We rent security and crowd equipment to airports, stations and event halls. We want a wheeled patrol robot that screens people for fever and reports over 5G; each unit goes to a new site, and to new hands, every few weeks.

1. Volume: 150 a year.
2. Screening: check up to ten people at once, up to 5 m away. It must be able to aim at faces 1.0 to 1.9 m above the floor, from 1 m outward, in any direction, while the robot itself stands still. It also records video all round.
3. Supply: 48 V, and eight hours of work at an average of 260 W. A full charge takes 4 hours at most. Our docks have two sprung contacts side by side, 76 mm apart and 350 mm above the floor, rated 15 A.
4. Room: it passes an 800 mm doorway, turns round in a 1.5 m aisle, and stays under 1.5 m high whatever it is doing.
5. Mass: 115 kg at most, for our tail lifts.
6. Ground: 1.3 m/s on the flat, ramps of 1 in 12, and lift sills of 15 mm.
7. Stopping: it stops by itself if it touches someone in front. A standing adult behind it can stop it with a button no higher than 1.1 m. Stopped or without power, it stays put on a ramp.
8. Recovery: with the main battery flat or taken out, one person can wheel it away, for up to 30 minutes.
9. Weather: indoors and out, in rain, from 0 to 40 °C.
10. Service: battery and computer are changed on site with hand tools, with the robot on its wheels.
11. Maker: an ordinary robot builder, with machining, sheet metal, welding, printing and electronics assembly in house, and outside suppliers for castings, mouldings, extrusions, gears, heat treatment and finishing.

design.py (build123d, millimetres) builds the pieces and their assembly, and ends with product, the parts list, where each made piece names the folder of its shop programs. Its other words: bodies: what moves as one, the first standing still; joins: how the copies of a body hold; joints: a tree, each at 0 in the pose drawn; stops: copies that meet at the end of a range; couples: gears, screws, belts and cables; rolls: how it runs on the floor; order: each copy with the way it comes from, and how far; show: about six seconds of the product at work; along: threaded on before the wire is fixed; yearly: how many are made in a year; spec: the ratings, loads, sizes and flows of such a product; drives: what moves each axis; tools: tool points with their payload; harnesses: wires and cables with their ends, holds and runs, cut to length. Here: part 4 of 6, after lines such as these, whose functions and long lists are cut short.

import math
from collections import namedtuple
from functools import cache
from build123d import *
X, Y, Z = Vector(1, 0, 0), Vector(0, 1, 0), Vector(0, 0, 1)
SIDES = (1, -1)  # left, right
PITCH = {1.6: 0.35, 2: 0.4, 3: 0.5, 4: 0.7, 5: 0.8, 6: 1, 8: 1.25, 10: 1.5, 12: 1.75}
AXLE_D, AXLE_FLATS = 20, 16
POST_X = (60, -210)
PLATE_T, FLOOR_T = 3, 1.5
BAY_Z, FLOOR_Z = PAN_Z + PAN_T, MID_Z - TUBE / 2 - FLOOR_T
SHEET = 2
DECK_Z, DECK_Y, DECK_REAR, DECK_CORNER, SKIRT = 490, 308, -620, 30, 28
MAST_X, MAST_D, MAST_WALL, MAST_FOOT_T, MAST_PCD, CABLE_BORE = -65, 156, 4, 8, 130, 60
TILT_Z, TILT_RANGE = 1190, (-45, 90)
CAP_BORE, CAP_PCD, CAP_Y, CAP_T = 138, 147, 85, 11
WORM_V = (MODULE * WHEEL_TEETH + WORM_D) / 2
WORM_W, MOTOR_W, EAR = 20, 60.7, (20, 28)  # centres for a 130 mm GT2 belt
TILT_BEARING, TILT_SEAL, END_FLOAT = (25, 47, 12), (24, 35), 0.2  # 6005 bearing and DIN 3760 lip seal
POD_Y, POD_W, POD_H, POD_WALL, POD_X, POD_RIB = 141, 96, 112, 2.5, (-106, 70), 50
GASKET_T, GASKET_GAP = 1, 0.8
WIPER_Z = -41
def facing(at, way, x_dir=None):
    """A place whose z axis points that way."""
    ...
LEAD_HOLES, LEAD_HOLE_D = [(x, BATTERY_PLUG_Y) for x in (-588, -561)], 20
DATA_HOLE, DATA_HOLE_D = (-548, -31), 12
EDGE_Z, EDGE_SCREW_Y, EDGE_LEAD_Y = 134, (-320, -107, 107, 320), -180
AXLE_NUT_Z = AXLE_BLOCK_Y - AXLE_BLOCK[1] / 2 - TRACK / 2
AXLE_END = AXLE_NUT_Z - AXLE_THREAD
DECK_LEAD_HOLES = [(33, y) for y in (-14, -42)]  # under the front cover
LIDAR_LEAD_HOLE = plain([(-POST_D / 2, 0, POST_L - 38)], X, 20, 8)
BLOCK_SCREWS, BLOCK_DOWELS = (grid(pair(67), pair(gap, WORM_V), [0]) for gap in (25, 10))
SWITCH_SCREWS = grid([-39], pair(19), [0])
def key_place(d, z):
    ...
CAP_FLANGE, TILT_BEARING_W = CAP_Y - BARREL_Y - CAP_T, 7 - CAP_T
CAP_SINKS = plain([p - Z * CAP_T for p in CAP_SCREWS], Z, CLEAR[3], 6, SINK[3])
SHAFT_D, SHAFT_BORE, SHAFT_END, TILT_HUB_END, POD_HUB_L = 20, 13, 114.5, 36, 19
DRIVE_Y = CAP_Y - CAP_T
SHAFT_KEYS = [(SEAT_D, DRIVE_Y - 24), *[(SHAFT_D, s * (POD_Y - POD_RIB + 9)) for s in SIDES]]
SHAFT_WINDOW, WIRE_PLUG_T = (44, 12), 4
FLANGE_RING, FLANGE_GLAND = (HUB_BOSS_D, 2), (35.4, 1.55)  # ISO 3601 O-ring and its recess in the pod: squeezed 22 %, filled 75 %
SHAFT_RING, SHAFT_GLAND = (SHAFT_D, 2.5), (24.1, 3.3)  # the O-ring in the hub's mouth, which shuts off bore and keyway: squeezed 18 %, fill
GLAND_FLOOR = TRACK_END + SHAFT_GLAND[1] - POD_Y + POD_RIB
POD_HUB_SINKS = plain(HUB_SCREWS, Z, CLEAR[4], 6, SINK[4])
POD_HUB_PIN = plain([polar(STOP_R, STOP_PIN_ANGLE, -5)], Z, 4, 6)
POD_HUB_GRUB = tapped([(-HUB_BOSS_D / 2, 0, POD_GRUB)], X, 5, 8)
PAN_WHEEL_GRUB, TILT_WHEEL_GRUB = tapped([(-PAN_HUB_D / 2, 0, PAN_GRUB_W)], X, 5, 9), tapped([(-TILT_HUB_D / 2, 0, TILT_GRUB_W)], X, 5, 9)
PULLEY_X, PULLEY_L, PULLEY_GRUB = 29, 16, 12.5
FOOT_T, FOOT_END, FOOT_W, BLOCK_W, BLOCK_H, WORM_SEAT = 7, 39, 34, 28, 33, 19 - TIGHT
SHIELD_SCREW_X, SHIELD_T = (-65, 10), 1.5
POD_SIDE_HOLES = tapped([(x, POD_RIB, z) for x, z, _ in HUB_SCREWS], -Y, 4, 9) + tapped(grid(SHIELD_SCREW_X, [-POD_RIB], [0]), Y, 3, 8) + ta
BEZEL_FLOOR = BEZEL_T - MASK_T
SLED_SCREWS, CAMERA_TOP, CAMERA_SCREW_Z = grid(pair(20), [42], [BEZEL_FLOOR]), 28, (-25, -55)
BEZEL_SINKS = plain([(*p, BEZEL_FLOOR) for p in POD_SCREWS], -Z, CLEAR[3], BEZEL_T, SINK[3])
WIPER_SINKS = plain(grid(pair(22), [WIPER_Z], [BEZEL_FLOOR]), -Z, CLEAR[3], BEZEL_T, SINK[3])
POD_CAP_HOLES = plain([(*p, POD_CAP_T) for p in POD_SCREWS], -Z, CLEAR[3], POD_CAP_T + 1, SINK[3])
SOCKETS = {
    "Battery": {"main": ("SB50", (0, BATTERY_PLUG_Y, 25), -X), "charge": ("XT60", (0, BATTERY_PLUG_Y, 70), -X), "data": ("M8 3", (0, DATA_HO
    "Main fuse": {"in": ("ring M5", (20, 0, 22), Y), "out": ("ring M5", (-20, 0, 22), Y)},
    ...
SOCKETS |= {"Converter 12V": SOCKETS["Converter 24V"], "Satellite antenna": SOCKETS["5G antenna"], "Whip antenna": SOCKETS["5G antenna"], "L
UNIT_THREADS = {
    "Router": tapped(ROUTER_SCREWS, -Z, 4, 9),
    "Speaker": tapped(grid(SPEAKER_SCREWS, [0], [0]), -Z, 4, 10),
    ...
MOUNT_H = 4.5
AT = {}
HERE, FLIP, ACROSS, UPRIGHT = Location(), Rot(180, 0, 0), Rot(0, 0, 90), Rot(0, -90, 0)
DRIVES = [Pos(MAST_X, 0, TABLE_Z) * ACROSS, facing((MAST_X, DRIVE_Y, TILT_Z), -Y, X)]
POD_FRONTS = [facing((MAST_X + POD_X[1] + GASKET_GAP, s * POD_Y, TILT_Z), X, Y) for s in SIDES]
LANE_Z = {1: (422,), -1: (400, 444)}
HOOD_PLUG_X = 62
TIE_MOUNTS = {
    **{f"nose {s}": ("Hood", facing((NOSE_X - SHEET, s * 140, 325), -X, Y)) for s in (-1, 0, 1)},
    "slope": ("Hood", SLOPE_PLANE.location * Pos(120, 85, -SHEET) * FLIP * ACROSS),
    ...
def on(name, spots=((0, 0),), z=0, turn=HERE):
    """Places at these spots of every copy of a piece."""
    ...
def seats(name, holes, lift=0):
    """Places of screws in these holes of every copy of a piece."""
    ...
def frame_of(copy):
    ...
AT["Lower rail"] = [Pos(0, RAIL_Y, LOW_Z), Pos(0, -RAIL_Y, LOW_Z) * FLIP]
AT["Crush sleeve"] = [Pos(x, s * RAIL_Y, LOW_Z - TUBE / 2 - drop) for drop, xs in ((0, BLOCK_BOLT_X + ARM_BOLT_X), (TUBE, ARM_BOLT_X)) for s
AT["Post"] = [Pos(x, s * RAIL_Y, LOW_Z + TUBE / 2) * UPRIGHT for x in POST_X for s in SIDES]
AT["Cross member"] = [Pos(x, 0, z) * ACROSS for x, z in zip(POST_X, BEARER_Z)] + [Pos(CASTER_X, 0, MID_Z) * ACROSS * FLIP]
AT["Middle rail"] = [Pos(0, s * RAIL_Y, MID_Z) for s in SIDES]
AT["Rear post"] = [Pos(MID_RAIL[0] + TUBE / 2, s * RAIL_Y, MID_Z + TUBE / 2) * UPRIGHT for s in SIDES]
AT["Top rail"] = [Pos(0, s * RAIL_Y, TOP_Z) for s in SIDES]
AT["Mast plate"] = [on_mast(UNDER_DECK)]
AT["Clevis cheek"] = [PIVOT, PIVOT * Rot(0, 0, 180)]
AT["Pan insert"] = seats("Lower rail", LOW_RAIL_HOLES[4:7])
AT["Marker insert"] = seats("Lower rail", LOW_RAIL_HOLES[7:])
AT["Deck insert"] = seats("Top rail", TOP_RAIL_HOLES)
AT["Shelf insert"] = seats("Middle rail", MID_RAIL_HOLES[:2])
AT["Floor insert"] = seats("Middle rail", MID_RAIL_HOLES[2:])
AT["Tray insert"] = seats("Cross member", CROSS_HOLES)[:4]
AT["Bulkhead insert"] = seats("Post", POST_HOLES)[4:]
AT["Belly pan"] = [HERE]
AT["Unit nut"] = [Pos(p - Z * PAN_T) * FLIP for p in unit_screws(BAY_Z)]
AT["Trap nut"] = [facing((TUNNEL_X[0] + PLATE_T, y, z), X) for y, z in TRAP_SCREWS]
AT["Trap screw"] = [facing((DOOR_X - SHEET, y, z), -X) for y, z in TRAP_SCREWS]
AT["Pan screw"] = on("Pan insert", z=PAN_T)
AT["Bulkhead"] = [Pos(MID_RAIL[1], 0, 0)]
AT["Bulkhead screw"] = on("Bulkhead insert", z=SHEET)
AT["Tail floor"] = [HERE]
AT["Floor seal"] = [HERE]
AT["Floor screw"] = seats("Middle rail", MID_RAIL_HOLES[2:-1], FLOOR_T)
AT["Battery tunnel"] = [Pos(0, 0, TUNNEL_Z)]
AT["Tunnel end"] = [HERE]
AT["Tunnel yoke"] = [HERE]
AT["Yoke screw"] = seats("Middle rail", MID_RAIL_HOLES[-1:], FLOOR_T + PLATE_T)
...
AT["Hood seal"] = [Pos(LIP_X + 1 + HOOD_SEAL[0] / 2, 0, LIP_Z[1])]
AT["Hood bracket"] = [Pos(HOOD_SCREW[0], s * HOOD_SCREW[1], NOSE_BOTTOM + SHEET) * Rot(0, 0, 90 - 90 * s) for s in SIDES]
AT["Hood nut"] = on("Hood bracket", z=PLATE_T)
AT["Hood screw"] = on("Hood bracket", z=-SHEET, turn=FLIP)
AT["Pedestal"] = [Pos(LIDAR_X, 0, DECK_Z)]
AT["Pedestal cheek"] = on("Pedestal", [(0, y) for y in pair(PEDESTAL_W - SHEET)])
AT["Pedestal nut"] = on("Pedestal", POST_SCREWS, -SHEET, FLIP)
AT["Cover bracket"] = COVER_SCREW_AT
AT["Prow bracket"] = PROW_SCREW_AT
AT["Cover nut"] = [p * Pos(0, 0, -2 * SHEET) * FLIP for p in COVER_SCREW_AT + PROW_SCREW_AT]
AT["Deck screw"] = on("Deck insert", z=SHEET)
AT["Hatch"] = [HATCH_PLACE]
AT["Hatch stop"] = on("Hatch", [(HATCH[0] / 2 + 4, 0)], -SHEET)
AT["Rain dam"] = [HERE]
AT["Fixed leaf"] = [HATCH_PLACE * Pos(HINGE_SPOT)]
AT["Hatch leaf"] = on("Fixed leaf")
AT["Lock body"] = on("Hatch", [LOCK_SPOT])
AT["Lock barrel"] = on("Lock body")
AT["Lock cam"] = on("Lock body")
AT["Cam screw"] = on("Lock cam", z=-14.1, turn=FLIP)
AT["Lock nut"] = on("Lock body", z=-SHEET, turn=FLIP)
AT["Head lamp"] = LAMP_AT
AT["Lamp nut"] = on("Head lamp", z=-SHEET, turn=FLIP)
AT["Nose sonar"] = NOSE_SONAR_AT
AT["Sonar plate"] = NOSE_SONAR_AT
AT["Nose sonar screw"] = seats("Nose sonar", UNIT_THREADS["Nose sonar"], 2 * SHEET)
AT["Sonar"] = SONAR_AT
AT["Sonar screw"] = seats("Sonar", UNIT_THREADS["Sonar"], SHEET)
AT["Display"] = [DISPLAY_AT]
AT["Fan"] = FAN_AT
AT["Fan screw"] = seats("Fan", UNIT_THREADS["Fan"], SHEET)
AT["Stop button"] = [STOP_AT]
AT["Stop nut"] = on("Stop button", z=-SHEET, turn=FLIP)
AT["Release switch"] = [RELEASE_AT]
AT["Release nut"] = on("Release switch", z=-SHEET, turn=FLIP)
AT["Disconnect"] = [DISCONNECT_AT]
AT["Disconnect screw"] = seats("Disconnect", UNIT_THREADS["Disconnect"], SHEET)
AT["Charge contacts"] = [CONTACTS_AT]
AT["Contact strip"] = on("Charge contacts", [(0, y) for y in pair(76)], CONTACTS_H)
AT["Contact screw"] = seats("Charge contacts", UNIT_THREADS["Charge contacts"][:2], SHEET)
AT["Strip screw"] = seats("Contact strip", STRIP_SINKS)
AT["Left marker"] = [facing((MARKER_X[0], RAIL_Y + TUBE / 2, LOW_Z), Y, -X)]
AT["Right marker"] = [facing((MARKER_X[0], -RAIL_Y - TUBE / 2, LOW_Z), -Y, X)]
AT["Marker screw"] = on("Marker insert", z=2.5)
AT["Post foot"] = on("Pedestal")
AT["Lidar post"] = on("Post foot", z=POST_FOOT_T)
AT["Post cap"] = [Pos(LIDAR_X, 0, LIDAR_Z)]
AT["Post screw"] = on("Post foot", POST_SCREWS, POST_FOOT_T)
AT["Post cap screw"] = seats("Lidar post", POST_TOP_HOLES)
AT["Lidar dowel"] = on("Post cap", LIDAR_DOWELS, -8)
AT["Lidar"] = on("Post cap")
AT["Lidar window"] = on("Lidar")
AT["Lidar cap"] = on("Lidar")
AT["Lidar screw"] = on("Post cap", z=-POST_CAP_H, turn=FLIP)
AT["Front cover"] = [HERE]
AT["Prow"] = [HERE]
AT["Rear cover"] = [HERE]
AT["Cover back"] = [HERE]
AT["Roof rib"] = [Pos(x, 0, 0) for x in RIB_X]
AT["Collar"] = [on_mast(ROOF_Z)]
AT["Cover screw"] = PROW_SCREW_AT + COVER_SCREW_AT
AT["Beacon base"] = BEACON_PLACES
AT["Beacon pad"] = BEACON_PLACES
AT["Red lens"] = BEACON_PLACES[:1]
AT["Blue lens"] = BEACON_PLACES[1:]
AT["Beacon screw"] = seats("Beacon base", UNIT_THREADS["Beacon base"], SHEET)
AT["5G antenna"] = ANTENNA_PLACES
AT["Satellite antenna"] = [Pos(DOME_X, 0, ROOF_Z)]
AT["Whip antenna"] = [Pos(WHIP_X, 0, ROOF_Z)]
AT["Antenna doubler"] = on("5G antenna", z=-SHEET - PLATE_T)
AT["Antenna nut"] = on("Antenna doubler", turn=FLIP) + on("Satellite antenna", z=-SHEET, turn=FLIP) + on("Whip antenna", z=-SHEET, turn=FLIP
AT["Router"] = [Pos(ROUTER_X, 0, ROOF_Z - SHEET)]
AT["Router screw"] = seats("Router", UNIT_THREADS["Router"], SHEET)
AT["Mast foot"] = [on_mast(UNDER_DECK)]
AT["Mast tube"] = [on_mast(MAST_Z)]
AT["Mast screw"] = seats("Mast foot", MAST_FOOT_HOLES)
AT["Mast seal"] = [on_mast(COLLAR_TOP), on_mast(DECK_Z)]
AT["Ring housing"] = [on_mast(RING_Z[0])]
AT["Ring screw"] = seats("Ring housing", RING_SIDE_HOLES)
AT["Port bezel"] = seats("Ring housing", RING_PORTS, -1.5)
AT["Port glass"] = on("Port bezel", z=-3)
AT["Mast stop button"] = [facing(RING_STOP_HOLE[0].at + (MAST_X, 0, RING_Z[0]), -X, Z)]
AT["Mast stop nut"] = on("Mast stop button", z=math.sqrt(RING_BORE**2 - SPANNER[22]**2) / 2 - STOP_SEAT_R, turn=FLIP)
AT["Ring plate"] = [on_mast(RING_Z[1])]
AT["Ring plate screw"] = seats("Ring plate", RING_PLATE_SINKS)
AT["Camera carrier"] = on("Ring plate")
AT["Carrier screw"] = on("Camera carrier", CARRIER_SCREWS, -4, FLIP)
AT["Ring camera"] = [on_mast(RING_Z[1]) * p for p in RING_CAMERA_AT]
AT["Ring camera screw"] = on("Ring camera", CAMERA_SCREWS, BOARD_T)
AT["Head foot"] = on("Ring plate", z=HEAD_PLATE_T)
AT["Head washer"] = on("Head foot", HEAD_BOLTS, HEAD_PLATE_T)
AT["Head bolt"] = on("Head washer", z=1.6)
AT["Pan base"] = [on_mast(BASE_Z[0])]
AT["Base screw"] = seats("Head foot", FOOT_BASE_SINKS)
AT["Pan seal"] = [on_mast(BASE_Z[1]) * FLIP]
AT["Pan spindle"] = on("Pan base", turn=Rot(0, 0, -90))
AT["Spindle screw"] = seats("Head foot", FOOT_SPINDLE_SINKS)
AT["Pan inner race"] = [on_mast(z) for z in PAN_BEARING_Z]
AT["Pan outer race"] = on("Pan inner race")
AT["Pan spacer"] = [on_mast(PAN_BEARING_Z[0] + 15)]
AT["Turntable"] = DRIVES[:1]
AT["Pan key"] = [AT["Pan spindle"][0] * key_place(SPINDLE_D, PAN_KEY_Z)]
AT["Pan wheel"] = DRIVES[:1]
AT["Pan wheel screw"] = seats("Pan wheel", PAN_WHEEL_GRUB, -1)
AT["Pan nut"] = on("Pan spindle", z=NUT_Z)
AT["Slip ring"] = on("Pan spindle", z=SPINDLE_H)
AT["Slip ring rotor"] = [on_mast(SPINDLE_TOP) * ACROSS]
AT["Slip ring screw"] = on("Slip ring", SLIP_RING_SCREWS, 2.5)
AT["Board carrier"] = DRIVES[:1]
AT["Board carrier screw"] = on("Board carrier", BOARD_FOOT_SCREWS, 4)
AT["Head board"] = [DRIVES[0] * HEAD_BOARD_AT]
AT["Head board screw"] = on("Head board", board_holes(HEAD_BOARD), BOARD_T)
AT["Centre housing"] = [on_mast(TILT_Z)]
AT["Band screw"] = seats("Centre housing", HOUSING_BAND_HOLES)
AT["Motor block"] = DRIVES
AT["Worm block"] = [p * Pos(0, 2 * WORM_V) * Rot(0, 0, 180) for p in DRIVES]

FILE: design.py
AT["Block screw"] = on("Motor block", BLOCK_SCREWS, FOOT_T)
AT["Block dowel"] = on("Motor block", BLOCK_DOWELS, FOOT_T - 12)
AT["Worm"] = [p * facing((0, WORM_V, WORM_W), X, -Y) for p in DRIVES]
AT["Worm inner race"] = [p * turn * Pos(0, 0, EAR[0]) for p in AT["Worm"] for turn in (HERE, FLIP)]
AT["Worm outer race"] = on("Worm inner race")
AT["Stepper"] = [p * facing((EAR[0], WORM_V, MOTOR_W), X, -Y) for p in DRIVES]
AT["Stepper rotor"] = on("Stepper")
AT["Stepper screw"] = seats("Stepper", UNIT_THREADS["Stepper"], EAR[1] - EAR[0])
AT["Motor pulley"] = on("Stepper", z=PULLEY_X - EAR[0])
AT["Worm pulley"] = on("Worm", z=PULLEY_X)
AT["Motor pulley screw"] = seats("Motor pulley", UNIT_THREADS["Motor pulley"], -0.5)
AT["Worm pulley screw"] = seats("Worm pulley", UNIT_THREADS["Worm pulley"])
AT["Belt"] = [p * facing((PULLEY_X + 1.5, WORM_V, WORM_W), X, Y) for p in DRIVES]
AT["Home switch"] = DRIVES
AT["Home switch screw"] = on("Home switch", SWITCH_SCREWS, 3)

# tilt axis
AT["Drive cap"] = DRIVES[1:]
AT["Stop cap"] = [facing((MAST_X, -DRIVE_Y, TILT_Z), Y, -X)]
AT["Cap screw"] = seats("Drive cap", CAP_SINKS) + seats("Stop cap", CAP_SINKS)
AT["Tilt seal"] = on("Drive cap", z=-CAP_T) + on("Stop cap", z=-CAP_T)
AT["Tilt inner race"] = on("Drive cap", z=TILT_BEARING_W) + on("Stop cap", z=TILT_BEARING_W + END_FLOAT)
AT["Tilt outer race"] = on("Tilt inner race")
AT["Tilt shaft"] = [facing((MAST_X, 0, TILT_Z), Y, -X)]
AT["Wire plug"] = [facing((MAST_X, 0, TILT_Z - 8), -Z, Y)]
AT["Tilt key"] = [AT["Tilt shaft"][0] * key_place(d, z) for d, z in SHAFT_KEYS]
AT["Tilt wheel"] = DRIVES[1:]
AT["Tilt wheel screw"] = seats("Tilt wheel", TILT_WHEEL_GRUB, -1)
AT["Pod hub"] = [facing((MAST_X, s * (POD_Y - POD_RIB), TILT_Z), Y * s, X) for s in SIDES]
AT["Flange O-ring"] = on("Pod hub", z=FLANGE_GLAND[1] / 2)
AT["Shaft O-ring"] = on("Pod hub", z=GLAND_FLOOR - SHAFT_GLAND[1] / 2)
AT["Stop pin"] = seats("Pod hub", POD_HUB_PIN, -4.5)[1:]
AT["Hub screw"] = seats("Pod hub", POD_HUB_SINKS)
AT["Hub set screw"] = seats("Pod hub", POD_HUB_GRUB)
AT["Circlip"] = on("Pod hub", z=POD_HUB_L + 0.05)

# pods: the left one is thermal
AT["Pod"] = [Pos(MAST_X, POD_Y, TILT_Z) * FLIP, Pos(MAST_X, -POD_Y, TILT_Z)]
AT["Pod gasket"] = [facing((MAST_X + x, s * POD_Y, TILT_Z), way, Y) for x, way in zip(POD_X[::-1], (X, -X)) for s in SIDES]
AT["Thermal bezel"] = POD_FRONTS[:1]
AT["Camera bezel"] = POD_FRONTS[1:]
AT["Bezel screw"] = seats("Thermal bezel", BEZEL_SINKS) + seats("Camera bezel", BEZEL_SINKS)
AT["Thermal mask"] = on("Thermal bezel", z=BEZEL_FLOOR)
AT["Camera mask"] = on("Camera bezel", z=BEZEL_FLOOR)
AT["Thermal window"] = on("Thermal mask")
AT["Camera window"] = on("Camera mask")
AT["Sled"] = POD_FRONTS
AT["Sled screw"] = on("Sled", SLED_SCREWS, -SHEET, FLIP)
AT["Thermal core"] = POD_FRONTS[:1]
AT["Zoom camera"] = POD_FRONTS[1:]
AT["Camera screw"] = seats("Sled", UNIT_THREADS["Zoom camera"], SHEET)
AT["Wiper motor"] = on("Camera bezel", [(0, WIPER_Z)])
AT["Wiper shaft"] = on("Wiper motor", turn=Rot(0, 0, 148))
AT["Wiper"] = on("Wiper shaft")
AT["Wiper blade"] = on("Wiper")
AT["Wiper screw"] = seats("Camera bezel", WIPER_SINKS)
AT["Pod cap"] = [facing((MAST_X + POD_X[0] - GASKET_GAP, s * POD_Y, TILT_Z), -X, Y) for s in SIDES]
AT["Pod cap screw"] = seats("Pod cap", POD_CAP_HOLES)
AT["Left shield"] = [Pos(MAST_X, POD_Y, TILT_Z)]
AT["Right shield"] = [Pos(MAST_X, -POD_Y, TILT_Z)]
AT["Shield screw"] = seats("Pod", POD_SIDE_HOLES[-3:], SHIELD_T)

# cable fittings
AT["Tie mount"] = [place for _, place in TIE_MOUNTS.values()]
AT["Trunk grommet"] = on("Pan spindle", z=-3)
AT["Floor grommet"] = [Pos(x, y, FLOOR_Z + FLOOR_T) for x, y in LEAD_HOLES]
AT["Data grommet"] = [Pos(*DATA_HOLE, FLOOR_Z + FLOOR_T)]
AT["Deck grommet"] = [Pos(x, y, DECK_Z) for x, y in DECK_LEAD_HOLES]
AT["Lidar grommet"] = seats("Lidar post", LIDAR_LEAD_HOLE)


# ---------------------------------------------------------------- wiring
SONAR_NETS, CAN_NETS, STOP_NETS = ["+12V_AUX", "GND", "RS_A", "RS_B"], ["CANH", "CANL", "GND"], ["STOP1_OUT", "STOP1_IN", "STOP2_OUT", "STOP2_IN"]
PACK_NETS, ENABLE_NETS, BRAKE_NETS = ["RS_A", "RS_B", "GND"], ["STO1", "STO2", "FORWARD", "GND"], ["+BRAKE", "BRAKE_RETURN"]
THERMAL_DATA, ZOOM_DATA = ([f"{pod}_{line}" for line in ("TXP", "TXN", "RXP", "RXN")] for pod in ("THERMAL", "ZOOM"))


def axis_nets(axis):
    return [f"{axis}_A1", f"{axis}_A2", f"{axis}_B1", f"{axis}_B2", "+3V3", "GND", f"{axis}_ENC1", f"{axis}_ENC2", "+3V3", "GND", f"{axis}_HOME"]


# Each socket of a board: its family, its place on the board, and its nets from pin 1.
BASE_BOARD_SOCKETS = {
    "J1": ("Micro-Fit", (0, 40), ["+12V", "GND"]),
    "J2": ("Micro-Fit", (22, -38), ["+12V_AUX", "LAMP", *SONAR_NETS] * 2),
    "J3": ("Micro-Fit", (-50, -38), ["+12V_AUX", "FAN", *SONAR_NETS] * 2 + ["DOCKED", "GND", *PACK_NETS, "GND"]),
    "J4": ("Micro-Fit", (-16, -38), SONAR_NETS * 3),
    "J5": ("Micro-Fit", (56, -38), ["+12V_AUX", "MARKER"] * 2 + ["+12V_VOICE", "GND", *CAN_NETS, "GND"]),
    "J6": ("XH", (28, 40), CAN_NETS),
    "J7": ("XH", (54, 40), ["+12V_HEAD", "GND", "+12V_MOTORS"]),
    "J8": ("Micro-Fit", (-66, 0), ["+12V_ROOF", "RED", "+12V_ROOF", "BLUE"]),
    "J9": ("Micro-Fit", (-54, 40), ["+12V_HEAD", "+12V_MOTORS", "SAFE", "TOUCH", "PLUGGED", "RUN", "BACK_OFF", "GND"]),
}
HEAD_BOARD_SOCKETS = {
    "J1": ("XH", (1.25, -24), ["+12V", "GND", "CANH", "CANL", *THERMAL_DATA, *ZOOM_DATA, "+12V_MOTORS"]),
    "J2": ("PH", (2, -12), ["+12V_PODS", "GND"] * 2 + [*THERMAL_DATA, *ZOOM_DATA, "WIPER1", "WIPER2", "WIPER_PARK", "GND"]),
    "J3": ("PH", (26, 0), axis_nets("PAN")),
    "J4": ("PH", (26, 13), axis_nets("TILT")),
}


COLOURS = ("white", "yellow", "green", "blue", "orange", "violet", "grey", "brown")
LANE_L = POST_X[0] - POST_X[1] + 4
AXLES_ON, SHELF_DONE, SHELL_DONE = "Axle nut-2", "Socket nut-1", "Disconnect screw-1"
SHELL_ON, HOOD_ON, RING_ON, HEAD_ON, PODS_ON = "Deck screw-1", "@hood", "Ring plate screw-1", "Head bolt-1", "Wiper-1"
NOSE_PLUG, LIDAR_PLUG = (HOOD_PLUG_X, -145, 478), (HOOD_PLUG_X, 136, 478)


def socket(copy, key=None, **more):
    """A harness end in a socket of a bought unit."""
    table, frame = SOCKETS[copy.rpartition("-")[0]], frame_of(copy)
    kind, at, out = table[key or next(iter(table))]
    row = Z * math.copysign(1, at[2]) if kind.startswith("ring") else Y if out.X else X
    way = lambda v: frame.from_local_coords(v) - frame.origin
    return {"on": copy, "by": kind, "at": frame.from_local_coords(at), "out": way(out), "row": way(row), **more}


def header(board, ref, **more):
    return {"board": f"{board} board-1", "ref": ref, "keyed": "coloured housing and label", **more}


def port(number, **more):
    return socket("Ethernet switch-1", f"p{number}", keyed="any port serves", **more)


def inline(kind, at, out, mate, **more):
    """One half of a plug pair in a lead."""
    return {"by": kind, "at": at, "out": out, "row": X, "mates": mate, **more}


def brake_plug(side, way, mate):
    return inline("JST SM 2", (128, side * 100, 202), Y * side * way, mate)


def split(at, along):
    return {"at": at, "along": along}


def mount(name, d=4, **more):
    """A tie round a bundle of that diameter, on a tie mount."""
    copy = f"Tie mount-{list(TIE_MOUNTS).index(name) + 1}"
    return {"tie": copy, "at": frame_of(copy).from_local_coords((0, 0, MOUNT_H + d / 2)), "along": frame_of(copy).x_dir, **more}


def gripped(copy, depth, **more):
    """A rubber bush that grips a bundle on its z axis."""
    return {"by": copy, "at": frame_of(copy).from_local_coords((0, 0, depth)), "along": frame_of(copy).z_dir, **more}


def lane(side, k, d=4):
    """Ties on both posts of one side, where a bundle passes the computer."""
    return {name: mount(f"post {n + (side < 0)} {LANE_Z[side][k]}", d) for name, n in (("front", 1), ("rear", 3))}


def wire(net, a, b, size, amps=0.05, shade=0):
    return [net, a, b, f"{size} {'red' if net[0] == '+' else 'black' if net == 'GND' else COLOURS[shade % len(COLOURS)]}", amps]


def share(a, nets, size, first=1, **takers):
    """Deals the pins of end a out to other ends; each takes (count, amps), from its pin 1 on."""
    pins = [(f"{end}.{k + 1}", amps) for end, (count, amps) in takers.items() for k in range(count)]
    return [wire(net, f"{a}.{k}", pin, size, amps, k) for k, (net, (pin, amps)) in enumerate(zip(nets, pins), first)]


def harness(name, after, ends, runs, holds=None, wires=(), cables=()):
    return {"name": name, "after": after, "ends": ends, "holds": holds or {}, "runs": runs, "wires": list(wires), "cables": list(cables)}


def covered(cover, *via):
    return {"via": via, "cover": cover}


def network(a="a", b="b", d=3.8):
    return {"kind": "slim Cat6 cable", "d": d, "from": a, "to": b, "amps": 0.2}


def twisted_pair(a, b, nets, first=(1, 1), mm2=0.22, d=4):
    """A screened data pair between two ends, from these pins on; a third net is its screen."""
    cores = [[net, str(first[0] + k), str(first[1] + k), ("white", "blue", "black")[k], 0.05] for k, net in enumerate(nets)]
    return {"kind": f"{len(nets)}x{mm2} screened twisted pair flex", "d": d, "from": a, "to": b, "cores": cores}


def video(a, b, nets, first):
    """The two 100 ohm pairs of a camera's Ethernet link."""
    return [twisted_pair(a, b, nets[k:k + 2], [pin + k for pin in first], 0.08, 1.6) for k in (0, 2)]


def coax(name, key, antenna, run):
    ends = {"a": socket("Router-1", key, keyed="label"), "b": socket(antenna, keyed="label")}
    return harness(name, "Router screw-1", ends, [["a", *run, "b"]], cables=[{"kind": "coax RG316", "d": 2.5, "from": "a", "to": "b"}])


def motor_lead(n, s):
    ends = {"hub": socket(f"Motor stator-{n}"), "motor": socket(f"Wheel driver-{n}", "motor"), "feedback": socket(f"Wheel driver-{n}", "feedback"), "brake": brake_plug(s, 1, f"Contactor control.brake{n}")}
    holds = {"bearer": mount(f"hub {s}", 8)}
    runs = [covered("sleeve", "hub", 100, (8, s * 145, 192), "bearer"), ["bearer", 75, (100, s * 120, 175), "motor"], ["bearer", 80, (100, s * 141, 170), "feedback"], ["bearer", 90, (112, s * 134, 198), "brake"]]
    signals = ["+5V_HUB", "GND", "HALL_U", "HALL_V", "HALL_W", "ENC_A", "ENC_B", "NTC"]
    wires = share("hub", ["U", "V", "W"], "1.5 mm2 silicone", motor=(3, 9)) + share("hub", signals, "AWG26", 4, feedback=(8, 0.1)) + share("hub", BRAKE_NETS, "AWG24", 12, brake=(2, 0.4))
    return harness(f"Motor lead {n}", AXLES_ON, ends, runs, holds, wires)


base_nets, head_nets = (lambda ref, table=table: table[ref][2] for table in (BASE_BOARD_SOCKETS, HEAD_BOARD_SOCKETS))

# Rails
#   +48V         battery 48 V 50 Ah, through the 30 A main fuse and the disconnect to the breaker block, on 6 mm2
#   +CHARGE      15 A from socket or dock on AWG12, to the pack's 20 A port; its blocking diode leaves the lead dead without a charger
#   +48V_DRIVE   15 A breaker, then both contactors in series, on 2.5 mm2 to the two wheel drivers (4.8 A each, limited to 6 A)
#   +24V         converter 8 A behind a 5 A breaker, on AWG18 (9 A) to the computer (4.6 A) and the fuse block
#   +24V_SAFETY  2 A fuse, ahead of the relay's contacts and all its AWG24: relay, contactor coils and enables 0.4 A, brakes 0.8 A
#   +24V_STANDBY 1 A fuse: charges the standby battery, whose 0.8 Ah (+STANDBY, 2 A fuse) lift both brakes for 50 minutes
#   +12V         converter 6 A behind a 3 A breaker: base board 4.5 A, which fuses +12V_ROOF and +12V_VOICE (1.1 A), +12V_AUX (1.5 A) and +12V_HEAD (3 A)
#   +12V_HEAD    2.4 A in all; 0.7 A of it stays on for the head's controller and cameras, whose +12V_PODS the head board fuses (1.1 A)
#   +12V_MOTORS  1.7 A from +12V_HEAD through two contacts of the safety relay and a slip ring way of its own: the only supply of the pan, tilt and wiper bridges
#   PoE 54 V     the switch's booster, behind a 3 A breaker: lidar, router and four ring cameras, 23 W
#   In all 220 W at the battery, and 40 W to roll: 260 W for 8 hours is 87 % of the pack's 2400 Wh.
# Loads and inputs
#   hub servos with encoder                    wheel drivers     Motor lead 1 and 2
#   spring brakes                              safety relay      Contactor control, through the key's changeover contacts to a plug in each motor lead; no driver feeds them
#   contactors, torque off, forward limit      safety relay      Contactor control
#   drive CAN, one line with 120 ohm at each end                 computer, Computer bus, base board, Drive bus, right driver, Driver link, left driver
#   stop buttons, reset button, key, edge      safety relay      Mast stop, Safety loop
#   pilot contact of the charge socket         safety relay      Charge pilot
#   the relay's requests and signal contacts   base board J9     Relay link
#   the pack's gauge, the dock's contact       base board J3     Tail; the display shows that gauge
#   head lamps, nose sonars                    base board J2     Nose trunk, and Nose, which stays in the hood
#   fans, rear sonars                          base board J3     Tail
#   side sonars, display                       base board J4     Flanks
#   marker lamps, speaker, beacons             base board J5, J8 Drive bus, Beacons
#   head supply, its own CAN line and video    base board J7, computer, Ethernet switch  Head trunk, slip ring, Rotor lead; 120 ohm in the computer and on the head board
#   pan and tilt steppers, encoders, switches  head board J3, J4 Pan drive, Tilt drive
#   both cameras, wiper and its park switch    head board J2     Pods, through the hollow tilt shaft
# Stop circuit
#   stop button   opens the brakes' plus and return, both torque-off lines, both contactors and +12V_MOTORS until the reset: all five drives are dead, and the brakes fall in
#   charge plug   in its socket it does the same to wheels and brakes; so does the base board when it lets go of RUN, to park or on a driver's fault
#   key           stops the drives and puts the brakes on the standby battery, which needs no pack, fuse, disconnect or relay
#   safety edge   cuts off wheels and brakes as a stop button does. Lidar and sonars slow the robot to 0.15 m/s first: 3 to switch, 7.5 in 50 ms and 4.7 of braking use 15 of the edge's 25
#   back-off      a second later BACK_OFF may mute the edge once for 3 s; FORWARD stays open while the edge is pressed, so both drivers can only reverse
HARNESSES = [
    harness("Battery lead", SHELF_DONE, {"battery": socket("Battery-1", "main", after="Battery-1"), "fuse": socket("Main fuse-1", "in", fitted_in_place=True), "minus": socket("Breaker block-1", "minus", fitted_in_place=True)},
            [["battery", 235, (-592, -14, 165), (-588, 20, 250), "floor", 95, (-570, -40, 372), "y"], ["y", 83, (-540, -120, 385), "fuse"], ["y", 100, (-520, -106, 405), "minus"]],
            {"floor": gripped("Floor grommet-1", -1), "y": split((-556, -70, 382), -Y)}, share("battery", ["+BATTERY", "GND"], "6 mm2 silicone", fuse=(1, 16), minus=(1, 16))),
    harness("Disconnect loop", SHELF_DONE, {"fuse": socket("Main fuse-1", "out"), "plus": socket("Breaker block-1", "plus"), **{key: socket("Disconnect-1", key, after=SHELL_ON) for key in "ab"}},
            [["fuse", 73, (-542, -166, 400), "y"], ["plus", 85, (-525, -180, 412), "y"], ["y", 120, (-548, -120, 476), "z"], ["z", 130, (-574, -5, 480), "a"], ["z", 95, (-574, -20, 462), "b"]],
            {"y": split((-542, -162, 440), Z), "z": split((-560, -62, 478), Y)}, [wire("+FUSED", "fuse.1", "a.1", "6 mm2 silicone", 16), wire("+48V", "b.1", "plus.1", "6 mm2 silicone", 16)]),
    harness("Contactor link", AXLES_ON, {"a": socket("Contactor-1", "b"), "b": socket("Contactor-2", "b")}, [["a", 90, (143, 0, 165), "b"]], wires=[wire("+48V_LINK", "a.1", "b.1", "2.5 mm2 silicone", 10)]),
    harness("Drive supply", SHELF_DONE, {"plus": socket("Breaker block-1", "drives"), "minus": socket("Breaker block-1", "return"), "in": socket("Contactor-1", "a"), "out": socket("Contactor-2", "a"),
                                         "left": socket("Wheel driver-1", "power"), "right": socket("Wheel driver-2", "power")},
            [["plus", 110, (-402, -190, 440), "r1"], ["minus", 165, (-408, -125, 425), (-400, -185, 462), "r1"],
             covered("twisted", "r1", 120, "r0", 190, (-178, -212, 440), "post", 275, (-180, -198, 200), (-160, -175, 120), "b0", 145, "b1", 56, "y", 75, "z"),
             ["y", 90, (55, -35, 155), "out"], ["y", 135, (62, -62, 160), (100, -88, 176), "right"], ["z", 80, (55, 30, 155), "in"], ["z", 175, (55, 65, 145), (100, 90, 176), "left"]],
            {"r0": mount("rail 0", 8), "r1": mount("rail 1", 8), "post": mount("drop power", 8), "b0": mount("bay 0", 8), "b1": mount("bay 1", 8), "y": split((42, -72, 122), Y + Z), "z": split((40, -5, 132), Y)},
            [wire("+48V_FUSED", "plus.1", "in.1", "2.5 mm2 silicone", 10)]
            + [wire(net, f"{stud}.1", f"{side}.{pin}", "2.5 mm2 silicone", 5) for side in ("left", "right") for net, stud, pin in (("+48V_DRIVE", "out", 1), ("GND", "minus", 2))]),
    *[motor_lead(k + 1, s) for k, s in enumerate(SIDES)],

    harness("Charging", SHELF_DONE, {"battery": socket("Battery-1", "charge", after="Battery-1"), "dock": socket("Charge contacts-1", after=SHELL_ON, fitted_in_place=True, keyed="either serves")},
            [["battery", 185, (-570, -14, 195), (-560, 16, 260), "floor", 135, (-552, -10, 372), (-540, 14, 366), "dock"]], {"floor": gripped("Floor grommet-2", -1)}, share("battery", ["+CHARGE", "GND"], "AWG12 silicone", dock=(2, 15))),
    harness("Charge socket lead", SHELF_DONE, {"socket": socket("Charge socket-1"), "dock": socket("Charge contacts-1", "through", after=SHELL_ON, keyed="either serves")},
            [["socket", 120, (-425, 178, 400), "shelf"], covered("braid", "shelf", 195, (-540, 150, 372), (-550, 60, 356), "dock")], {"shelf": mount("charge", 8)}, share("socket", ["+CHARGE", "GND"], "AWG12 silicone", dock=(2, 15))),
    harness("Auxiliary supply", SHELF_DONE, {"block": socket("Breaker block-1", "aux"), "c24": socket("Converter 24V-1", "in", keyed="gender, colour and label"), "c12": socket("Converter 12V-1", "in", keyed="gender, colour and label"), "poe": socket("Ethernet switch-1", "power")},
            [covered("braid", "block", 145, (-460, -120, 445), "switch"), ["switch", 130, (-445, 35, 448), "poe"], covered("braid", "switch", 245, (-440, 15, 425), (-375, 110, 438), "z"), ["z", 80, (-285, 102, 432), "c12"], ["z", 80, (-285, 155, 432), "c24"]],
            {"switch": mount("switch", 8), "z": split((-318, 128, 438), X)},
            share("block", ["+48V_C24", "GND", "+48V_C12", "GND", "+48V_POE", "GND"], "AWG18", c24=(2, 3.3), c12=(2, 1.5), poe=(2, 0.7))),
    harness("24 V supply", SHELF_DONE, {"out": socket("Converter 24V-1", "out", keyed="gender, colour and label"), "computer": socket("Computer-1", "power"), "fuses": socket("Fuse block-1", "in", keyed="gender, colour and label")},
            [["out", 25, "y"], ["y", 185, (-295, 140, 470), (-235, 102, 428), "computer"], ["y", 115, (-340, 156, 452), (-366, 145, 435), "fuses"]], {"y": split((-318, 165, 430), Z)},
            share("out", ["+24V", "GND"], "AWG18", computer=(2, 4.6)) + share("out", ["+24V", "GND"], "AWG18", fuses=(2, 1.3))),
    harness("Safety supply", SHELF_DONE, {"fuses": socket("Fuse block-1", "out"), "relay": socket("Safety relay-1", "supply", keyed="coding pin"), "standby": socket("Standby battery-1", "in")},
            [["fuses", 92, (-386, 120, 442), "relay"], ["fuses", 97, (-394, 100, 442), "standby"]], wires=share("fuses", ["+24V_SAFETY", "GND", "+24V_STANDBY", "GND"], "AWG22", relay=(2, 1.2), standby=(2, 0.1))),
    harness("Charge pilot", SHELF_DONE, {"a": socket("Charge socket-1", "pilot"), "b": socket("Safety relay-1", "pilot", keyed="coding pin")}, [covered("twisted", "a", 85, (-418, 182, 436), "b")],
            wires=share("a", ["PILOT1", "PILOT2"], "AWG24", b=(2, 0.01))),
    harness("Relay link", SHELF_DONE, {"board": header("Base", "J9"), "relay": socket("Safety relay-1", "link")}, [covered("braid", "relay", 195, (-444, 105, 468), (-425, 50, 440), "tie", 150, (-415, -70, 430), (-385, -100, 428), "board")],
            {"tie": mount("link", 6)}, [wire(net, f"board.{k}", f"relay.{k}", *(("AWG22", 1.7) if net[0] == "+" else ("AWG24", 0.02)), k) for k, net in enumerate(base_nets("J9"), 1)]),
    harness("12 V supply", SHELF_DONE, {"a": socket("Converter 12V-1", "out", keyed="gender, colour and label"), "b": header("Base", "J1")}, [covered("twisted", "a", 255, (-318, 65, 440), (-318, -80, 432), "b")], wires=share("a", base_nets("J1"), "AWG18", b=(2, 4.5))),
    harness("Safety loop", SHELF_DONE, {"relay": socket("Safety relay-1", "stops", fitted_in_place=True), "edge": socket("Safety edge-1"),
                                        **{end: socket(copy, after=SHELL_ON) for end, copy in (("stop", "Stop button-1"), ("reset", "Reset button-1"), ("key", "Release switch-1"))}},
            [["relay", 80, (-495, 120, 446), "z"], ["z", 75, (-555, 70, 440), "reset"], ["z", 85, (-548, 68, 408), "key"], ["z", 135, "w"], ["w", 65, (-540, -66, 428), "stop"],
             covered("red sleeve", "w", 200, (-505, -175, 465), "rail", 285, (-340, -215, 432), "rear", LANE_L, "front", 140, (92, -222, 375), "post", 200, (110, -225, 250), (200, -222, 215), "pan", 125, (235, -172, 180), (280, EDGE_LEAD_Y, 178), "edge")],
            {**lane(-1, 0), "rail": mount("rail 2"), "post": mount("drop edge"), "pan": mount("edge"), "w": split((-522, -35, 440), Y), "z": split((-520, 95, 440), Y)},
            share("relay", STOP_NETS, "AWG24", stop=(4, 0.05)) + share("relay", ["EDGE1", "EDGE2", "RESET1", "RESET2", "KEY1", "KEY2"], "AWG24", 5, edge=(2, 0.01), reset=(2, 0.01), key=(2, 0.01))),
    harness("Mast stop", "Mast stop nut-1", {"relay": socket("Safety relay-1", "mast", fitted_in_place=True), "stop": socket("Mast stop button-1")},
            [covered("red sleeve", "stop", 560, (-124, 0, 800), (-86, 0, 510), (-100, 36, 468), "plate", 335, (-260, 75, 474), (-395, 118, 462), "relay")], {"plate": mount("stop")},
            share("relay", [f"MAST_{net}" for net in STOP_NETS], "AWG24", stop=(4, 0.05))),
    harness("Contactor control", SHELF_DONE, {"relay": socket("Safety relay-1", "outputs"), "key": socket("Release switch-1", "brakes", after=SHELL_ON), "standby": socket("Standby battery-1", "out", keyed="red housing and label"),
                                              **{f"k{n}": socket(f"Contactor-{n}", "coil", keyed="either serves") for n in (1, 2)}, **{f"enable{n}": socket(f"Wheel driver-{n}", "enable") for n in (1, 2)},
                                              **{f"brake{n}": brake_plug(s, -1, f"Motor lead {n}.brake") for n, s in enumerate(SIDES, 1)}},
            [["relay", 25, "y"], covered("sleeve", "y", 195, (-502, 150, 466), (-540, 115, 425), (-552, 80, 404), "key"), ["key", 80, (-540, 88, 392), "standby"],
             covered("braid", "y", 160, (-445, 175, 474), "rail", 155, "rear", LANE_L, "front", 155, (95, 212, 395), "post", 130, (86, 205, 215), "b0", 104, "b1", 74, "b2", 120, "b3"),
             ["b0", 90, (105, 156, 185), "enable1"], ["b1", 65, (98, 48, 195), "k1"], ["b2", 65, (98, -20, 195), "k2"], ["b3", 115, (105, -156, 190), "enable2"],
             ["b1", 95, (108, 52, 208), "brake1"], ["b2", 115, (110, -45, 208), "brake2"]],
            {**lane(1, 0, 8), "y": split((-470, 155, 443), Z), "rail": mount("left rail", 8), "post": mount("drop coils", 8), **{f"b{k}": mount(f"bearer {k}", 8) for k in range(4)}},
            share("relay", ["+COIL1", "GND", "+COIL2", "GND", *ENABLE_NETS * 2, "+LIFT", "LIFT_RETURN"], "AWG24", k1=(2, 0.1), k2=(2, 0.1), enable1=(4, 0.03), enable2=(4, 0.03), key=(2, 0.8))
            + share("key", ["+STANDBY", "STANDBY_RETURN", *BRAKE_NETS * 2], "AWG24", 3, standby=(2, 0.8), brake1=(2, 0.4), brake2=(2, 0.4))),
    harness("Nose trunk", SHELL_DONE, {"board": header("Base", "J2", after=SHELL_ON), "plug": inline("Micro-Fit 2x6", NOSE_PLUG, Y, "Nose.plug", fitted_in_place=True)},
            [covered("braid", "board", 255, (-280, -170, 470), (-185, -142, 508), "d1", 88, "d0", 165, (5, -100, 512), (24, -55, 520), "deck", 100, (45, -62, 462), "tie", 33, "plug")],
            {"d0": mount("deck nose 0", 7), "d1": mount("deck nose 1", 7), "deck": gripped("Deck grommet-2", -1), "tie": mount("nose plug", 7)}, share("board", base_nets("J2"), "AWG24", plug=(12, 0.25))),
    # Both leads of the hood are long enough to draw it 150 forward and unplug them through the gap.
    harness("Nose", "Nose sonar screw-1", {"plug": inline("Micro-Fit 2x6", NOSE_PLUG, -Y, "Nose trunk.plug", after=HOOD_ON), **{f"{end}{n}": socket(f"{piece}-{n}") for n in (1, 2) for end, piece in (("lamp", "Head lamp"), ("sonar", "Nose sonar"))}},
            [covered("braid", "plug", 420, (85, -180, 462), (125, -175, 380), (145, -178, 295), (190, -195, 320), "right", 145, "middle", 145, "left"),
             ["right", 135, (205, -135, 300), (192, -172, 265), "lamp2"], ["right", 100, (198, -112, 290), "sonar2"], ["left", 115, (195, 176, 285), "lamp1"], ["left", 120, (205, 150, 300), (198, 118, 275), "sonar1"]],
            {"right": mount("nose -1", 7), "middle": mount("nose 0", 6), "left": mount("nose 1", 6)},
            share("plug", base_nets("J2"), "AWG24", lamp1=(2, 0.25), sonar1=(4, 0.02), lamp2=(2, 0.25), sonar2=(4, 0.02))),
    harness("Tail", SHELF_DONE, {"board": header("Base", "J3"), **{f"fan{n}": socket(f"Fan-{n}", after=SHELL_ON) for n in (1, 2)}, **{f"sonar{n}": socket(f"Sonar-{n + 2}", after=SHELL_ON) for n in (1, 2)},
                                 "dock": socket("Charge contacts-1", "sense", after=SHELL_ON), "pack": socket("Battery-1", "data", after="Battery-1", fitted_in_place=True)},
            [covered("braid", "board", 125, (-388, -200, 410), "shelf", 175, (-520, -202, 372), (-538, -175, 350), "right", 124, "middle", 124, "left"),
             ["right", 155, (-562, -100, 375), (-562, -118, 440), "fan2"], ["right", 85, (-552, -100, 348), (-566, -124, 353), "sonar2"], ["left", 155, (-558, 170, 400), "fan1"], ["left", 75, (-555, 145, 348), "sonar1"],
             ["middle", 85, (-560, 30, 348), "dock"], ["right", 135, (-545, -75, 360), (-548, -45, 364), "floor", 180, (-560, -31, 280), (-592, -31, 228), "pack"]],
            {"shelf": mount("tail", 8), "right": mount("tail -1", 8), "middle": mount("tail 0", 6), "left": mount("tail 1", 6), "floor": gripped("Data grommet-1", -1)},
            share("board", base_nets("J3"), "AWG24", fan1=(2, 0.17), sonar1=(4, 0.02), fan2=(2, 0.17), sonar2=(4, 0.02), dock=(2, 0.01)), [twisted_pair("board", "pack", PACK_NETS, (15, 1), 0.14, 3)]),
    harness("Flanks", SHELF_DONE, {"board": header("Base", "J4"), "sonar1": socket("Sonar-1", after=SHELL_ON), "sonar2": socket("Sonar-2", after=SHELL_ON), "display": socket("Display-1", after=SHELL_ON)},
            [["board", 18, "z"], covered("braid", "z", 85, (-342, -205, 424), "y"), ["y", 110, (-430, -258, 408), "display"], ["y", 75, (-357, -256, 355), "sonar2"],
             covered("sleeve", "z", 145, (-345, -150, 425), (-358, -100, 392), "s0", 148, "s1", 113, "s2", 110, (-358, 245, 368), "sonar1")],
            {"z": split((-334, -183, 406), Z), "y": split((-360, -242, 398), -Y - Z), **{f"s{k}": mount(f"shelf {k}") for k in range(3)}},
            share("board", base_nets("J4"), "AWG24", sonar1=(4, 0.02), sonar2=(4, 0.02), display=(4, 0.03))),
    harness("Drive bus", SHELF_DONE, {"board": header("Base", "J5"), "lamp1": socket("Left marker-1"), "lamp2": socket("Right marker-1"), "speaker": socket("Speaker-1", "power"), "bus": socket("Wheel driver-2", "bus", keyed="either serves")},
            [covered("braid", "board", 100, (-252, -192, 434), "rear", LANE_L, "front", 145, (100, -210, 412), "post", 100, "y"), ["y", 115, (112, -188, 190), "bus"], ["y", 100, (145, -212, 205), "lamp2"],
             ["y", 150, (170, -195, 198), "right", 149, "middle", 149, "left", 132, (165, 205, 203), "lamp1"], ["right", 65, (180, -124, 205), "speaker"]],
            {**lane(-1, 1, 7), "post": mount("drop bus", 7), "y": split((95, -210, 240), Z), "right": mount("pan -1"), "middle": mount("pan 0"), "left": mount("pan 1")},
            share("board", base_nets("J5"), "AWG24", lamp1=(2, 0.1), lamp2=(2, 0.1), speaker=(2, 0.6)), [twisted_pair("board", "bus", CAN_NETS, (7, 1))]),
    harness("Driver link", AXLES_ON, {"a": socket("Wheel driver-2", "link", keyed="either serves"), "b": socket("Wheel driver-1", "bus", keyed="either serves")},
            [["a", 225, (130, -140, 182), (146, -60, 142), "tie", 235, (146, 60, 142), (130, 152, 182), "b"]], {"tie": mount("speaker")}, cables=[twisted_pair("a", "b", CAN_NETS)]),
    harness("Computer bus", SHELF_DONE, {"a": header("Base", "J6"), "b": socket("Computer-1", "can")}, [["a", 135, (-268, -88, 420), "b"]], cables=[twisted_pair("a", "b", CAN_NETS)]),
    harness("Computer network", SHELF_DONE, {"a": socket("Computer-1", "lan"), "b": port(8)}, [["a", 195, "b"]], cables=[network()]),
    harness("Speaker lead", SHELF_DONE, {"a": socket("Computer-1", "audio"), "b": socket("Speaker-1", "usb")}, [["a", 180, (145, -20, 260), "b"]], cables=[{"kind": "USB cable", "d": 4, "from": "a", "to": "b", "amps": 0.1}]),
    harness("Lidar trunk", SHELL_DONE, {"a": inline("M12 8", LIDAR_PLUG, -Y, "Lidar lead.b"), "b": port(10, fitted_in_place=True, after=SHELL_ON)},
            [["a", 36, "tie", 290, (48, 12, 452), (*DECK_LEAD_HOLES[0], DECK_Z), (22, -40, 528), (-10, -90, 510), "d0", 88, "d1", 330, (-190, -95, 506), (-300, -50, 400), "b"]],
            {"tie": mount("lidar plug", 4.5), "d0": mount("deck lidar 0", 4.5), "d1": mount("deck lidar 1", 4.5)}, cables=[network(d=4.5)]),
    harness("Lidar lead", "Post screw-1", {"a": socket("Lidar-1"), "b": inline("M12 8", LIDAR_PLUG, Y, "Lidar trunk.a", after=HOOD_ON, fitted_in_place=True)},
            [["a", 67, (96, 0, 650), "post", 340, (162, 0, 595), (160, 0, 440), (168, 30, 392), "tie", 330, (165, 140, 350), (120, 185, 370), (95, 192, 455), "b"]],
            {"post": gripped("Lidar grommet-1", -2), "tie": mount("slope", 4.5)}, cables=[network(d=4.5)]),
    harness("Ring cameras", "Ring camera screw-8", {**{f"c{n}": socket(f"Ring camera-{n}", keyed="any serves") for n in range(1, 5)}, **{f"p{n}": port(p, after=RING_ON) for n, p in enumerate((1, 2, 6, 7), 1)}},
            [*[[f"c{n}", 115, "top"] for n in range(1, 5)], covered("spiral", "top", 440, (MAST_X, 12, 500), (-90, 14, 466), "plate", 220, (-240, 30, 440), "y"), *[["y", 75, f"p{n}"] for n in range(1, 5)]],
            {"top": mount("tower", 10), "plate": mount("ring", 10, after=RING_ON), "y": split((-325, 33, 390), X)}, cables=[network(f"c{n}", f"p{n}") for n in range(1, 5)]),
    harness("Head trunk", "Slip ring screw-1", {"ring": socket("Slip ring-1"), "board": header("Base", "J7", after=HEAD_ON), "can": socket("Computer-1", "head", after=HEAD_ON), "thermal": port(4, after=HEAD_ON), "zoom": port(9, after=HEAD_ON)},
            [covered("spiral", "ring", 50, "bush", 625, (MAST_X, -5, 960), (MAST_X, -24, 860), (MAST_X, -12, 500), (-90, -14, 466), "plate", 125, "y"), ["y", 130, (-266, -90, 425), "board"],
             ["y", 140, (-272, -32, 418), (-245, -44, 396), "can"], ["y", 170, "thermal"], ["y", 175, (-340, -24, 384), "zoom"]],
            {"bush": gripped("Trunk grommet-1", 4, after="Trunk grommet-1"), "plate": mount("head", 8, after=HEAD_ON), "y": split((-245, -22, 448), -X - Z)},
            [*share("board", base_nets("J7"), "AWG22", ring=(2, 2.4)), wire("+12V_MOTORS", "board.3", "ring.13", "AWG22", 1.7)],
            [twisted_pair("can", "ring", CAN_NETS[:2], (1, 3), 0.14, 2.8), network("ring", "thermal"), network("ring", "zoom")]),
    harness("Rotor lead", "Board carrier screw-1", {"a": header("Head", "J1"), "b": socket("Slip ring rotor-1")}, [covered("twisted", "a", 43, (-58, 0, 1131), "b")],
            wires=[*share("a", head_nets("J1"), "AWG22 PTFE", b=(2, 2.4)), wire("+12V_MOTORS", "a.13", "b.13", "AWG22 PTFE", 1.7)],
            cables=[twisted_pair("a", "b", CAN_NETS[:2], (3, 3), 0.08, 1.6), *video("a", "b", THERMAL_DATA, (5, 5)), *video("a", "b", ZOOM_DATA, (9, 9))]),
    *[harness(f"{axis} drive", after, {"board": header("Head", ref), "coils": socket(f"Stepper-{n}", "coils"), "encoder": socket(f"Stepper-{n}", "encoder"), "home": socket(f"Home switch-{n}")}, runs, {"y": fork},
              share("board", head_nets(ref), "AWG26", coils=(4, 1), encoder=(4, 0.02), home=(3, 0.02)))
      for axis, n, ref, after, fork, runs in (
          ("Pan", 1, "J3", "Board carrier screw-1", split((-58, -28, 1156), X), [["board", 27, "y"], ["y", 75, (-92, -2, 1172), "coils"], ["y", 65, (-92, -21, 1171), "encoder"], ["y", 60, (-70, -36, 1140), "home"]]),
          ("Tilt", 2, "J4", "@tilt drive", split((-45, -34, 1205), Z), [["board", 45, "y"], ["y", 50, (-55, -28, 1228), "coils"], ["y", 65, (-70, -34, 1228), "encoder"], ["y", 145, (-85, -38, 1218), (-103, 0, 1192), "home"]]))],
    harness("Pods", "@tilt drive", {"board": header("Head", "J2", fitted_in_place=True), **{end: socket(copy, after=PODS_ON) for end, copy in (("thermal", "Thermal core-1"), ("zoom", "Zoom camera-1"), ("wiper", "Wiper motor-1"))}},
            [covered("twisted", "board", 130, (-54, 14, 1134), (-62, 40, 1142), (-65, 18, 1158), "window"), covered("twisted", "window", 200, (MAST_X, 25, TILT_Z), (MAST_X, 105, TILT_Z), (-85, 116, TILT_Z), (-112, 130, TILT_Z), "thermal"),
             covered("twisted", "window", 140, (MAST_X, -25, TILT_Z), (MAST_X, -105, TILT_Z), "y"), ["y", 60, (-112, -130, TILT_Z), "zoom"], ["y", 120, (-98, -120, 1165), (-60, -139, 1149), "wiper"]],
            {"window": gripped("Wire plug-1", WIRE_PLUG_T / 2), "y": split((-85, -114.5, TILT_Z), X)},
            share("board", head_nets("J2"), "AWG28 PTFE flex", thermal=(2, 0.25), zoom=(2, 0.42)) + share("board", head_nets("J2")[12:], "AWG28 PTFE flex", 13, wiper=(4, 0.1)),
            video("board", "thermal", THERMAL_DATA, (5, 3)) + video("board", "zoom", ZOOM_DATA, (9, 3))),
    # Both leads of the rear cover are long enough to lift it 220 and unplug them.
    harness("Beacons", "Router screw-1", {"board": header("Base", "J8"), "red": socket("Beacon base-1"), "blue": socket("Beacon base-2")},
            [covered("braid", "board", 450, (-375, -145, 465), (-300, -140, 490), (-310, -185, 515), (-440, -180, 515), (-478, -150, 545), "right"), ["right", 105, (-500, -100, 528), "blue"], ["right", 220, (-505, 0, 548), "left", 95, (-502, 132, 528), "red"]],
            {"right": mount("roof right"), "left": mount("roof left")}, share("board", base_nets("J8"), "AWG22", red=(2, 0.35), blue=(2, 0.35))),
    harness("Router network", SHELL_ON, {"a": port(3), "b": socket("Router-1", "lan")}, [["a", 440, (-350, 0, 420), (-345, 70, 490), (-280, 40, 505), (-290, -80, 500), (-262, -105, 528), "b"]], cables=[network()]),
    coax("Left aerial", "a1", "5G antenna-1", [165, (-350, 60, 528), (-351, 135, 512)]),
    coax("Satellite aerial", "a2", "Satellite antenna-1", [105, (-352, 8, 530), (-380, 3, 513)]),
    coax("Whip aerial", "a3", "Whip antenna-1", [190, (-390, -22, 530), (-460, -5, 512)]),
    coax("Right aerial", "a4", "5G antenna-2", [165, (-350, -60, 528), (-351, -135, 512)]),
]

# ---------------------------------------------------------------- what each piece is
FOLDING_ALLOY, BAR_ALLOY, CAST_ALLOY = "aluminium 5052-H32", "aluminium 6061-T6", "aluminium A356"
STEEL, STAINLESS, BRONZE = "mild steel S235", "stainless steel 303", "phosphor bronze"
WHITE, GREY, BLACK, YELLOW_ZINC, A2 = "white paint", "grey paint", "black paint", "#b08d3c zinc", "stainless steel"
HUB_SERVO = "brushless hub servo motor 48 V 350 W with 20:1 two-stage planetary gearbox, 6204 bearings, encoder and 25 Nm spring brake 24 V with varistor"
SWIVEL = "caster swivel section with double ball race, plate 115 x 100"
CASTER_WHEEL = "pneumatic caster wheel 220 x 65 on a steel rim"
HINGE, CAM_LOCK = "aluminium weld-on friction hinge 76 mm", "quarter-turn cam lock M16"
DOCK_CONTACTS = "docking contact block 60 V 15 A with blocking diode, a through socket and a contact that closes on the dock's voltage"
LIDAR, BEACON_LAMP = "16-channel lidar, PoE 9 W", "flat LED beacon 12 V 4 W"
PAN_BEARING, SLIP_RING = "ball bearing 6008-2RS, 40 x 68 x 15", "capsule slip ring 22 mm, 3 ways of 5 A and 10 for CAN and Ethernet"
STEPPER, WIPER_MOTOR = "stepper motor NEMA 17, 0.28 Nm, 1.7 A, 1.2 ohm, 1.8 mH, with magnetic encoder", "oscillating wiper gear motor 12 V 1 W with sealed shaft and park switch"
WIPER_ARM = "camera wiper arm with blade, 62 mm"


def made(folder, material, finish, **more):
    return {"folder": folder, "material": material, "finish": finish, **more}


def bought(name, finish=None, grams=None, **more):
    return {key: value for key, value in {"bought": name, "finish": finish, "grams": grams, **more}.items() if value}


def thread(d, pitch, start, end, male=True):
    return {"male": male, "d": d, "pitch": pitch, "from": [0, 0, start], "to": [0, 0, end]}


def threads(name):
    return [{"male": False, "d": h.d, "pitch": PITCH[h.d], "from": h.at, "to": h.at + h.along * h.tap} for h in UNIT_THREADS[name]]


RIVET_NUT = bought("blind rivet nut M5, thin head", "zinc steel", 2, threads=[thread(5, 0.8, 0, -11, male=False)])
PARALLEL_KEY = bought("parallel key DIN 6885 A 4 x 4 x 16", "steel", 2, material="steel C45")
PIECES = {
    # frame
    "Lower rail": made("lower_rail", STEEL, BLACK),
    "Crush sleeve": made("crush_sleeve", STEEL, BLACK),
    "Post": made("post", STEEL, BLACK),
    "Cross member": made("cross_member", STEEL, BLACK),
    "Middle rail": made("middle_rail", STEEL, BLACK),
    "Rear post": made("rear_post", STEEL, BLACK),
    "Top rail": made("top_rail", STEEL, BLACK),
    "Mast plate": made("mast_plate", STEEL, BLACK),
    "Clevis cheek": made("clevis_cheek", STEEL, BLACK),
    "Pan insert": RIVET_NUT,
    "Marker insert": RIVET_NUT,
    "Deck insert": RIVET_NUT,
    "Shelf insert": RIVET_NUT,
    "Floor insert": RIVET_NUT,
    "Tray insert": RIVET_NUT,
    "Bulkhead insert": RIVET_NUT,
    "Belly pan": made("belly_pan", FOLDING_ALLOY, GREY),
    "Unit nut": bought("CLINCH M4"),
    "Trap nut": bought("CLINCH M5"),
    "Trap screw": bought("ISO7380 M5x10", A2),
    "Pan screw": bought("ISO7380 M5x12", A2),
    "Bulkhead": made("bulkhead", FOLDING_ALLOY, BLACK),
    "Bulkhead screw": bought("ISO7380 M5x10", A2),
    "Tail floor": made("tail_floor", FOLDING_ALLOY, BLACK),
    "Floor seal": bought("rubber edge trim for 1.5 mm sheet", "black rubber", 55, material="rubber EPDM"),
    "Floor screw": bought("ISO7380 M5x10", A2),
    "Battery tunnel": made("battery_tunnel", "aluminium 6063-T6", BLACK),
    "Tunnel end": made("tunnel_end", FOLDING_ALLOY, BLACK),
    "Tunnel yoke": made("tunnel_yoke", FOLDING_ALLOY, BLACK),
    "Yoke screw": bought("ISO7380 M5x16", A2),
    "Tunnel nut": bought("CLINCH M5"),
    "Tunnel screw": bought("ISO7380 M5x8", A2),
    "Battery pad": bought("self-adhesive sponge pad 100 x 100 x 8", "black rubber", 12, material="EPDM foam"),
    "Battery door": made("battery_door", FOLDING_ALLOY, BLACK),
    "Door seal": bought("self-adhesive EPDM sponge strip 2 mm", "black rubber", 6, material="EPDM foam"),
    # bumper
    "Bumper arm": made("bumper_arm", STEEL, WHITE),
    "Bumper carrier": made("bumper_carrier", STEEL, WHITE),
    "Safety edge": bought("safety contact edge 25 x 30 x 700, EPDM on an aluminium rail, 8k2", "black rubber", 507, threads=threads("Safety edge")),
    "Edge screw": bought("ISO7380 M5x10", A2),
    "Arm bolt": bought("ISO4017 M8x70", A2),
    "Arm nut": bought("ISO7040 M8"),
    "Roller cheek": made("roller_cheek", STEEL, WHITE),
    "Roller sleeve": made("roller_sleeve", STAINLESS, "stainless steel"),
    "Tip roller": bought("polyamide roller 50 x 28, bore 12", "black plastic", 59, material="PA6"),
    "Roller bolt": bought("ISO4017 M8x50", A2),
    "Roller nut": bought("ISO7040 M8"),
    # drive wheels
    "Axle block": made("axle_block", BAR_ALLOY, "aluminium"),
    "Block bolt": bought("ISO4017 M8x45", A2),
    "Axle cap": made("axle_cap", STEEL, "zinc steel"),
    "Clamp screw": bought("ISO7380 M8x25", A2),
    "Motor stator": bought(HUB_SERVO, "steel", 2600, threads=[thread(AXLE_D, 1.5, AXLE_END, AXLE_NUT_Z + 4)]),
    "Motor shell": bought(HUB_SERVO, BLACK, 1900, threads=threads("Motor shell")),
    "Axle nut": bought("thin lock nut M20x1.5", "zinc steel", 32, threads=[thread(AXLE_D, 1.5, 0, 10, male=False)]),
    "Wheel": made("wheel", CAST_ALLOY, "aluminium", inside=BLACK),
    "Tyre": bought("tubeless road tyre 100/80-10", "black rubber", 2300, material="rubber NR"),
    "Tyre valve": bought("angled clamp-in tubeless tyre valve for an 8.3 mm hole, with its seal", BLACK, 11, threads=[thread(8, 0.75, -1, 6)]),
    "Valve nut": bought("valve nut M8x0.75", "nickel", 3, threads=[thread(8, 0.75, 0, 5, male=False)]),
    "Wheel bolt": bought("ISO4762 M8x20", "blackened steel"),
    "Hub cap": made("hub_cap", BAR_ALLOY, "aluminium"),
    # casters
    "Caster beam": made("caster_beam", STEEL, BLACK),
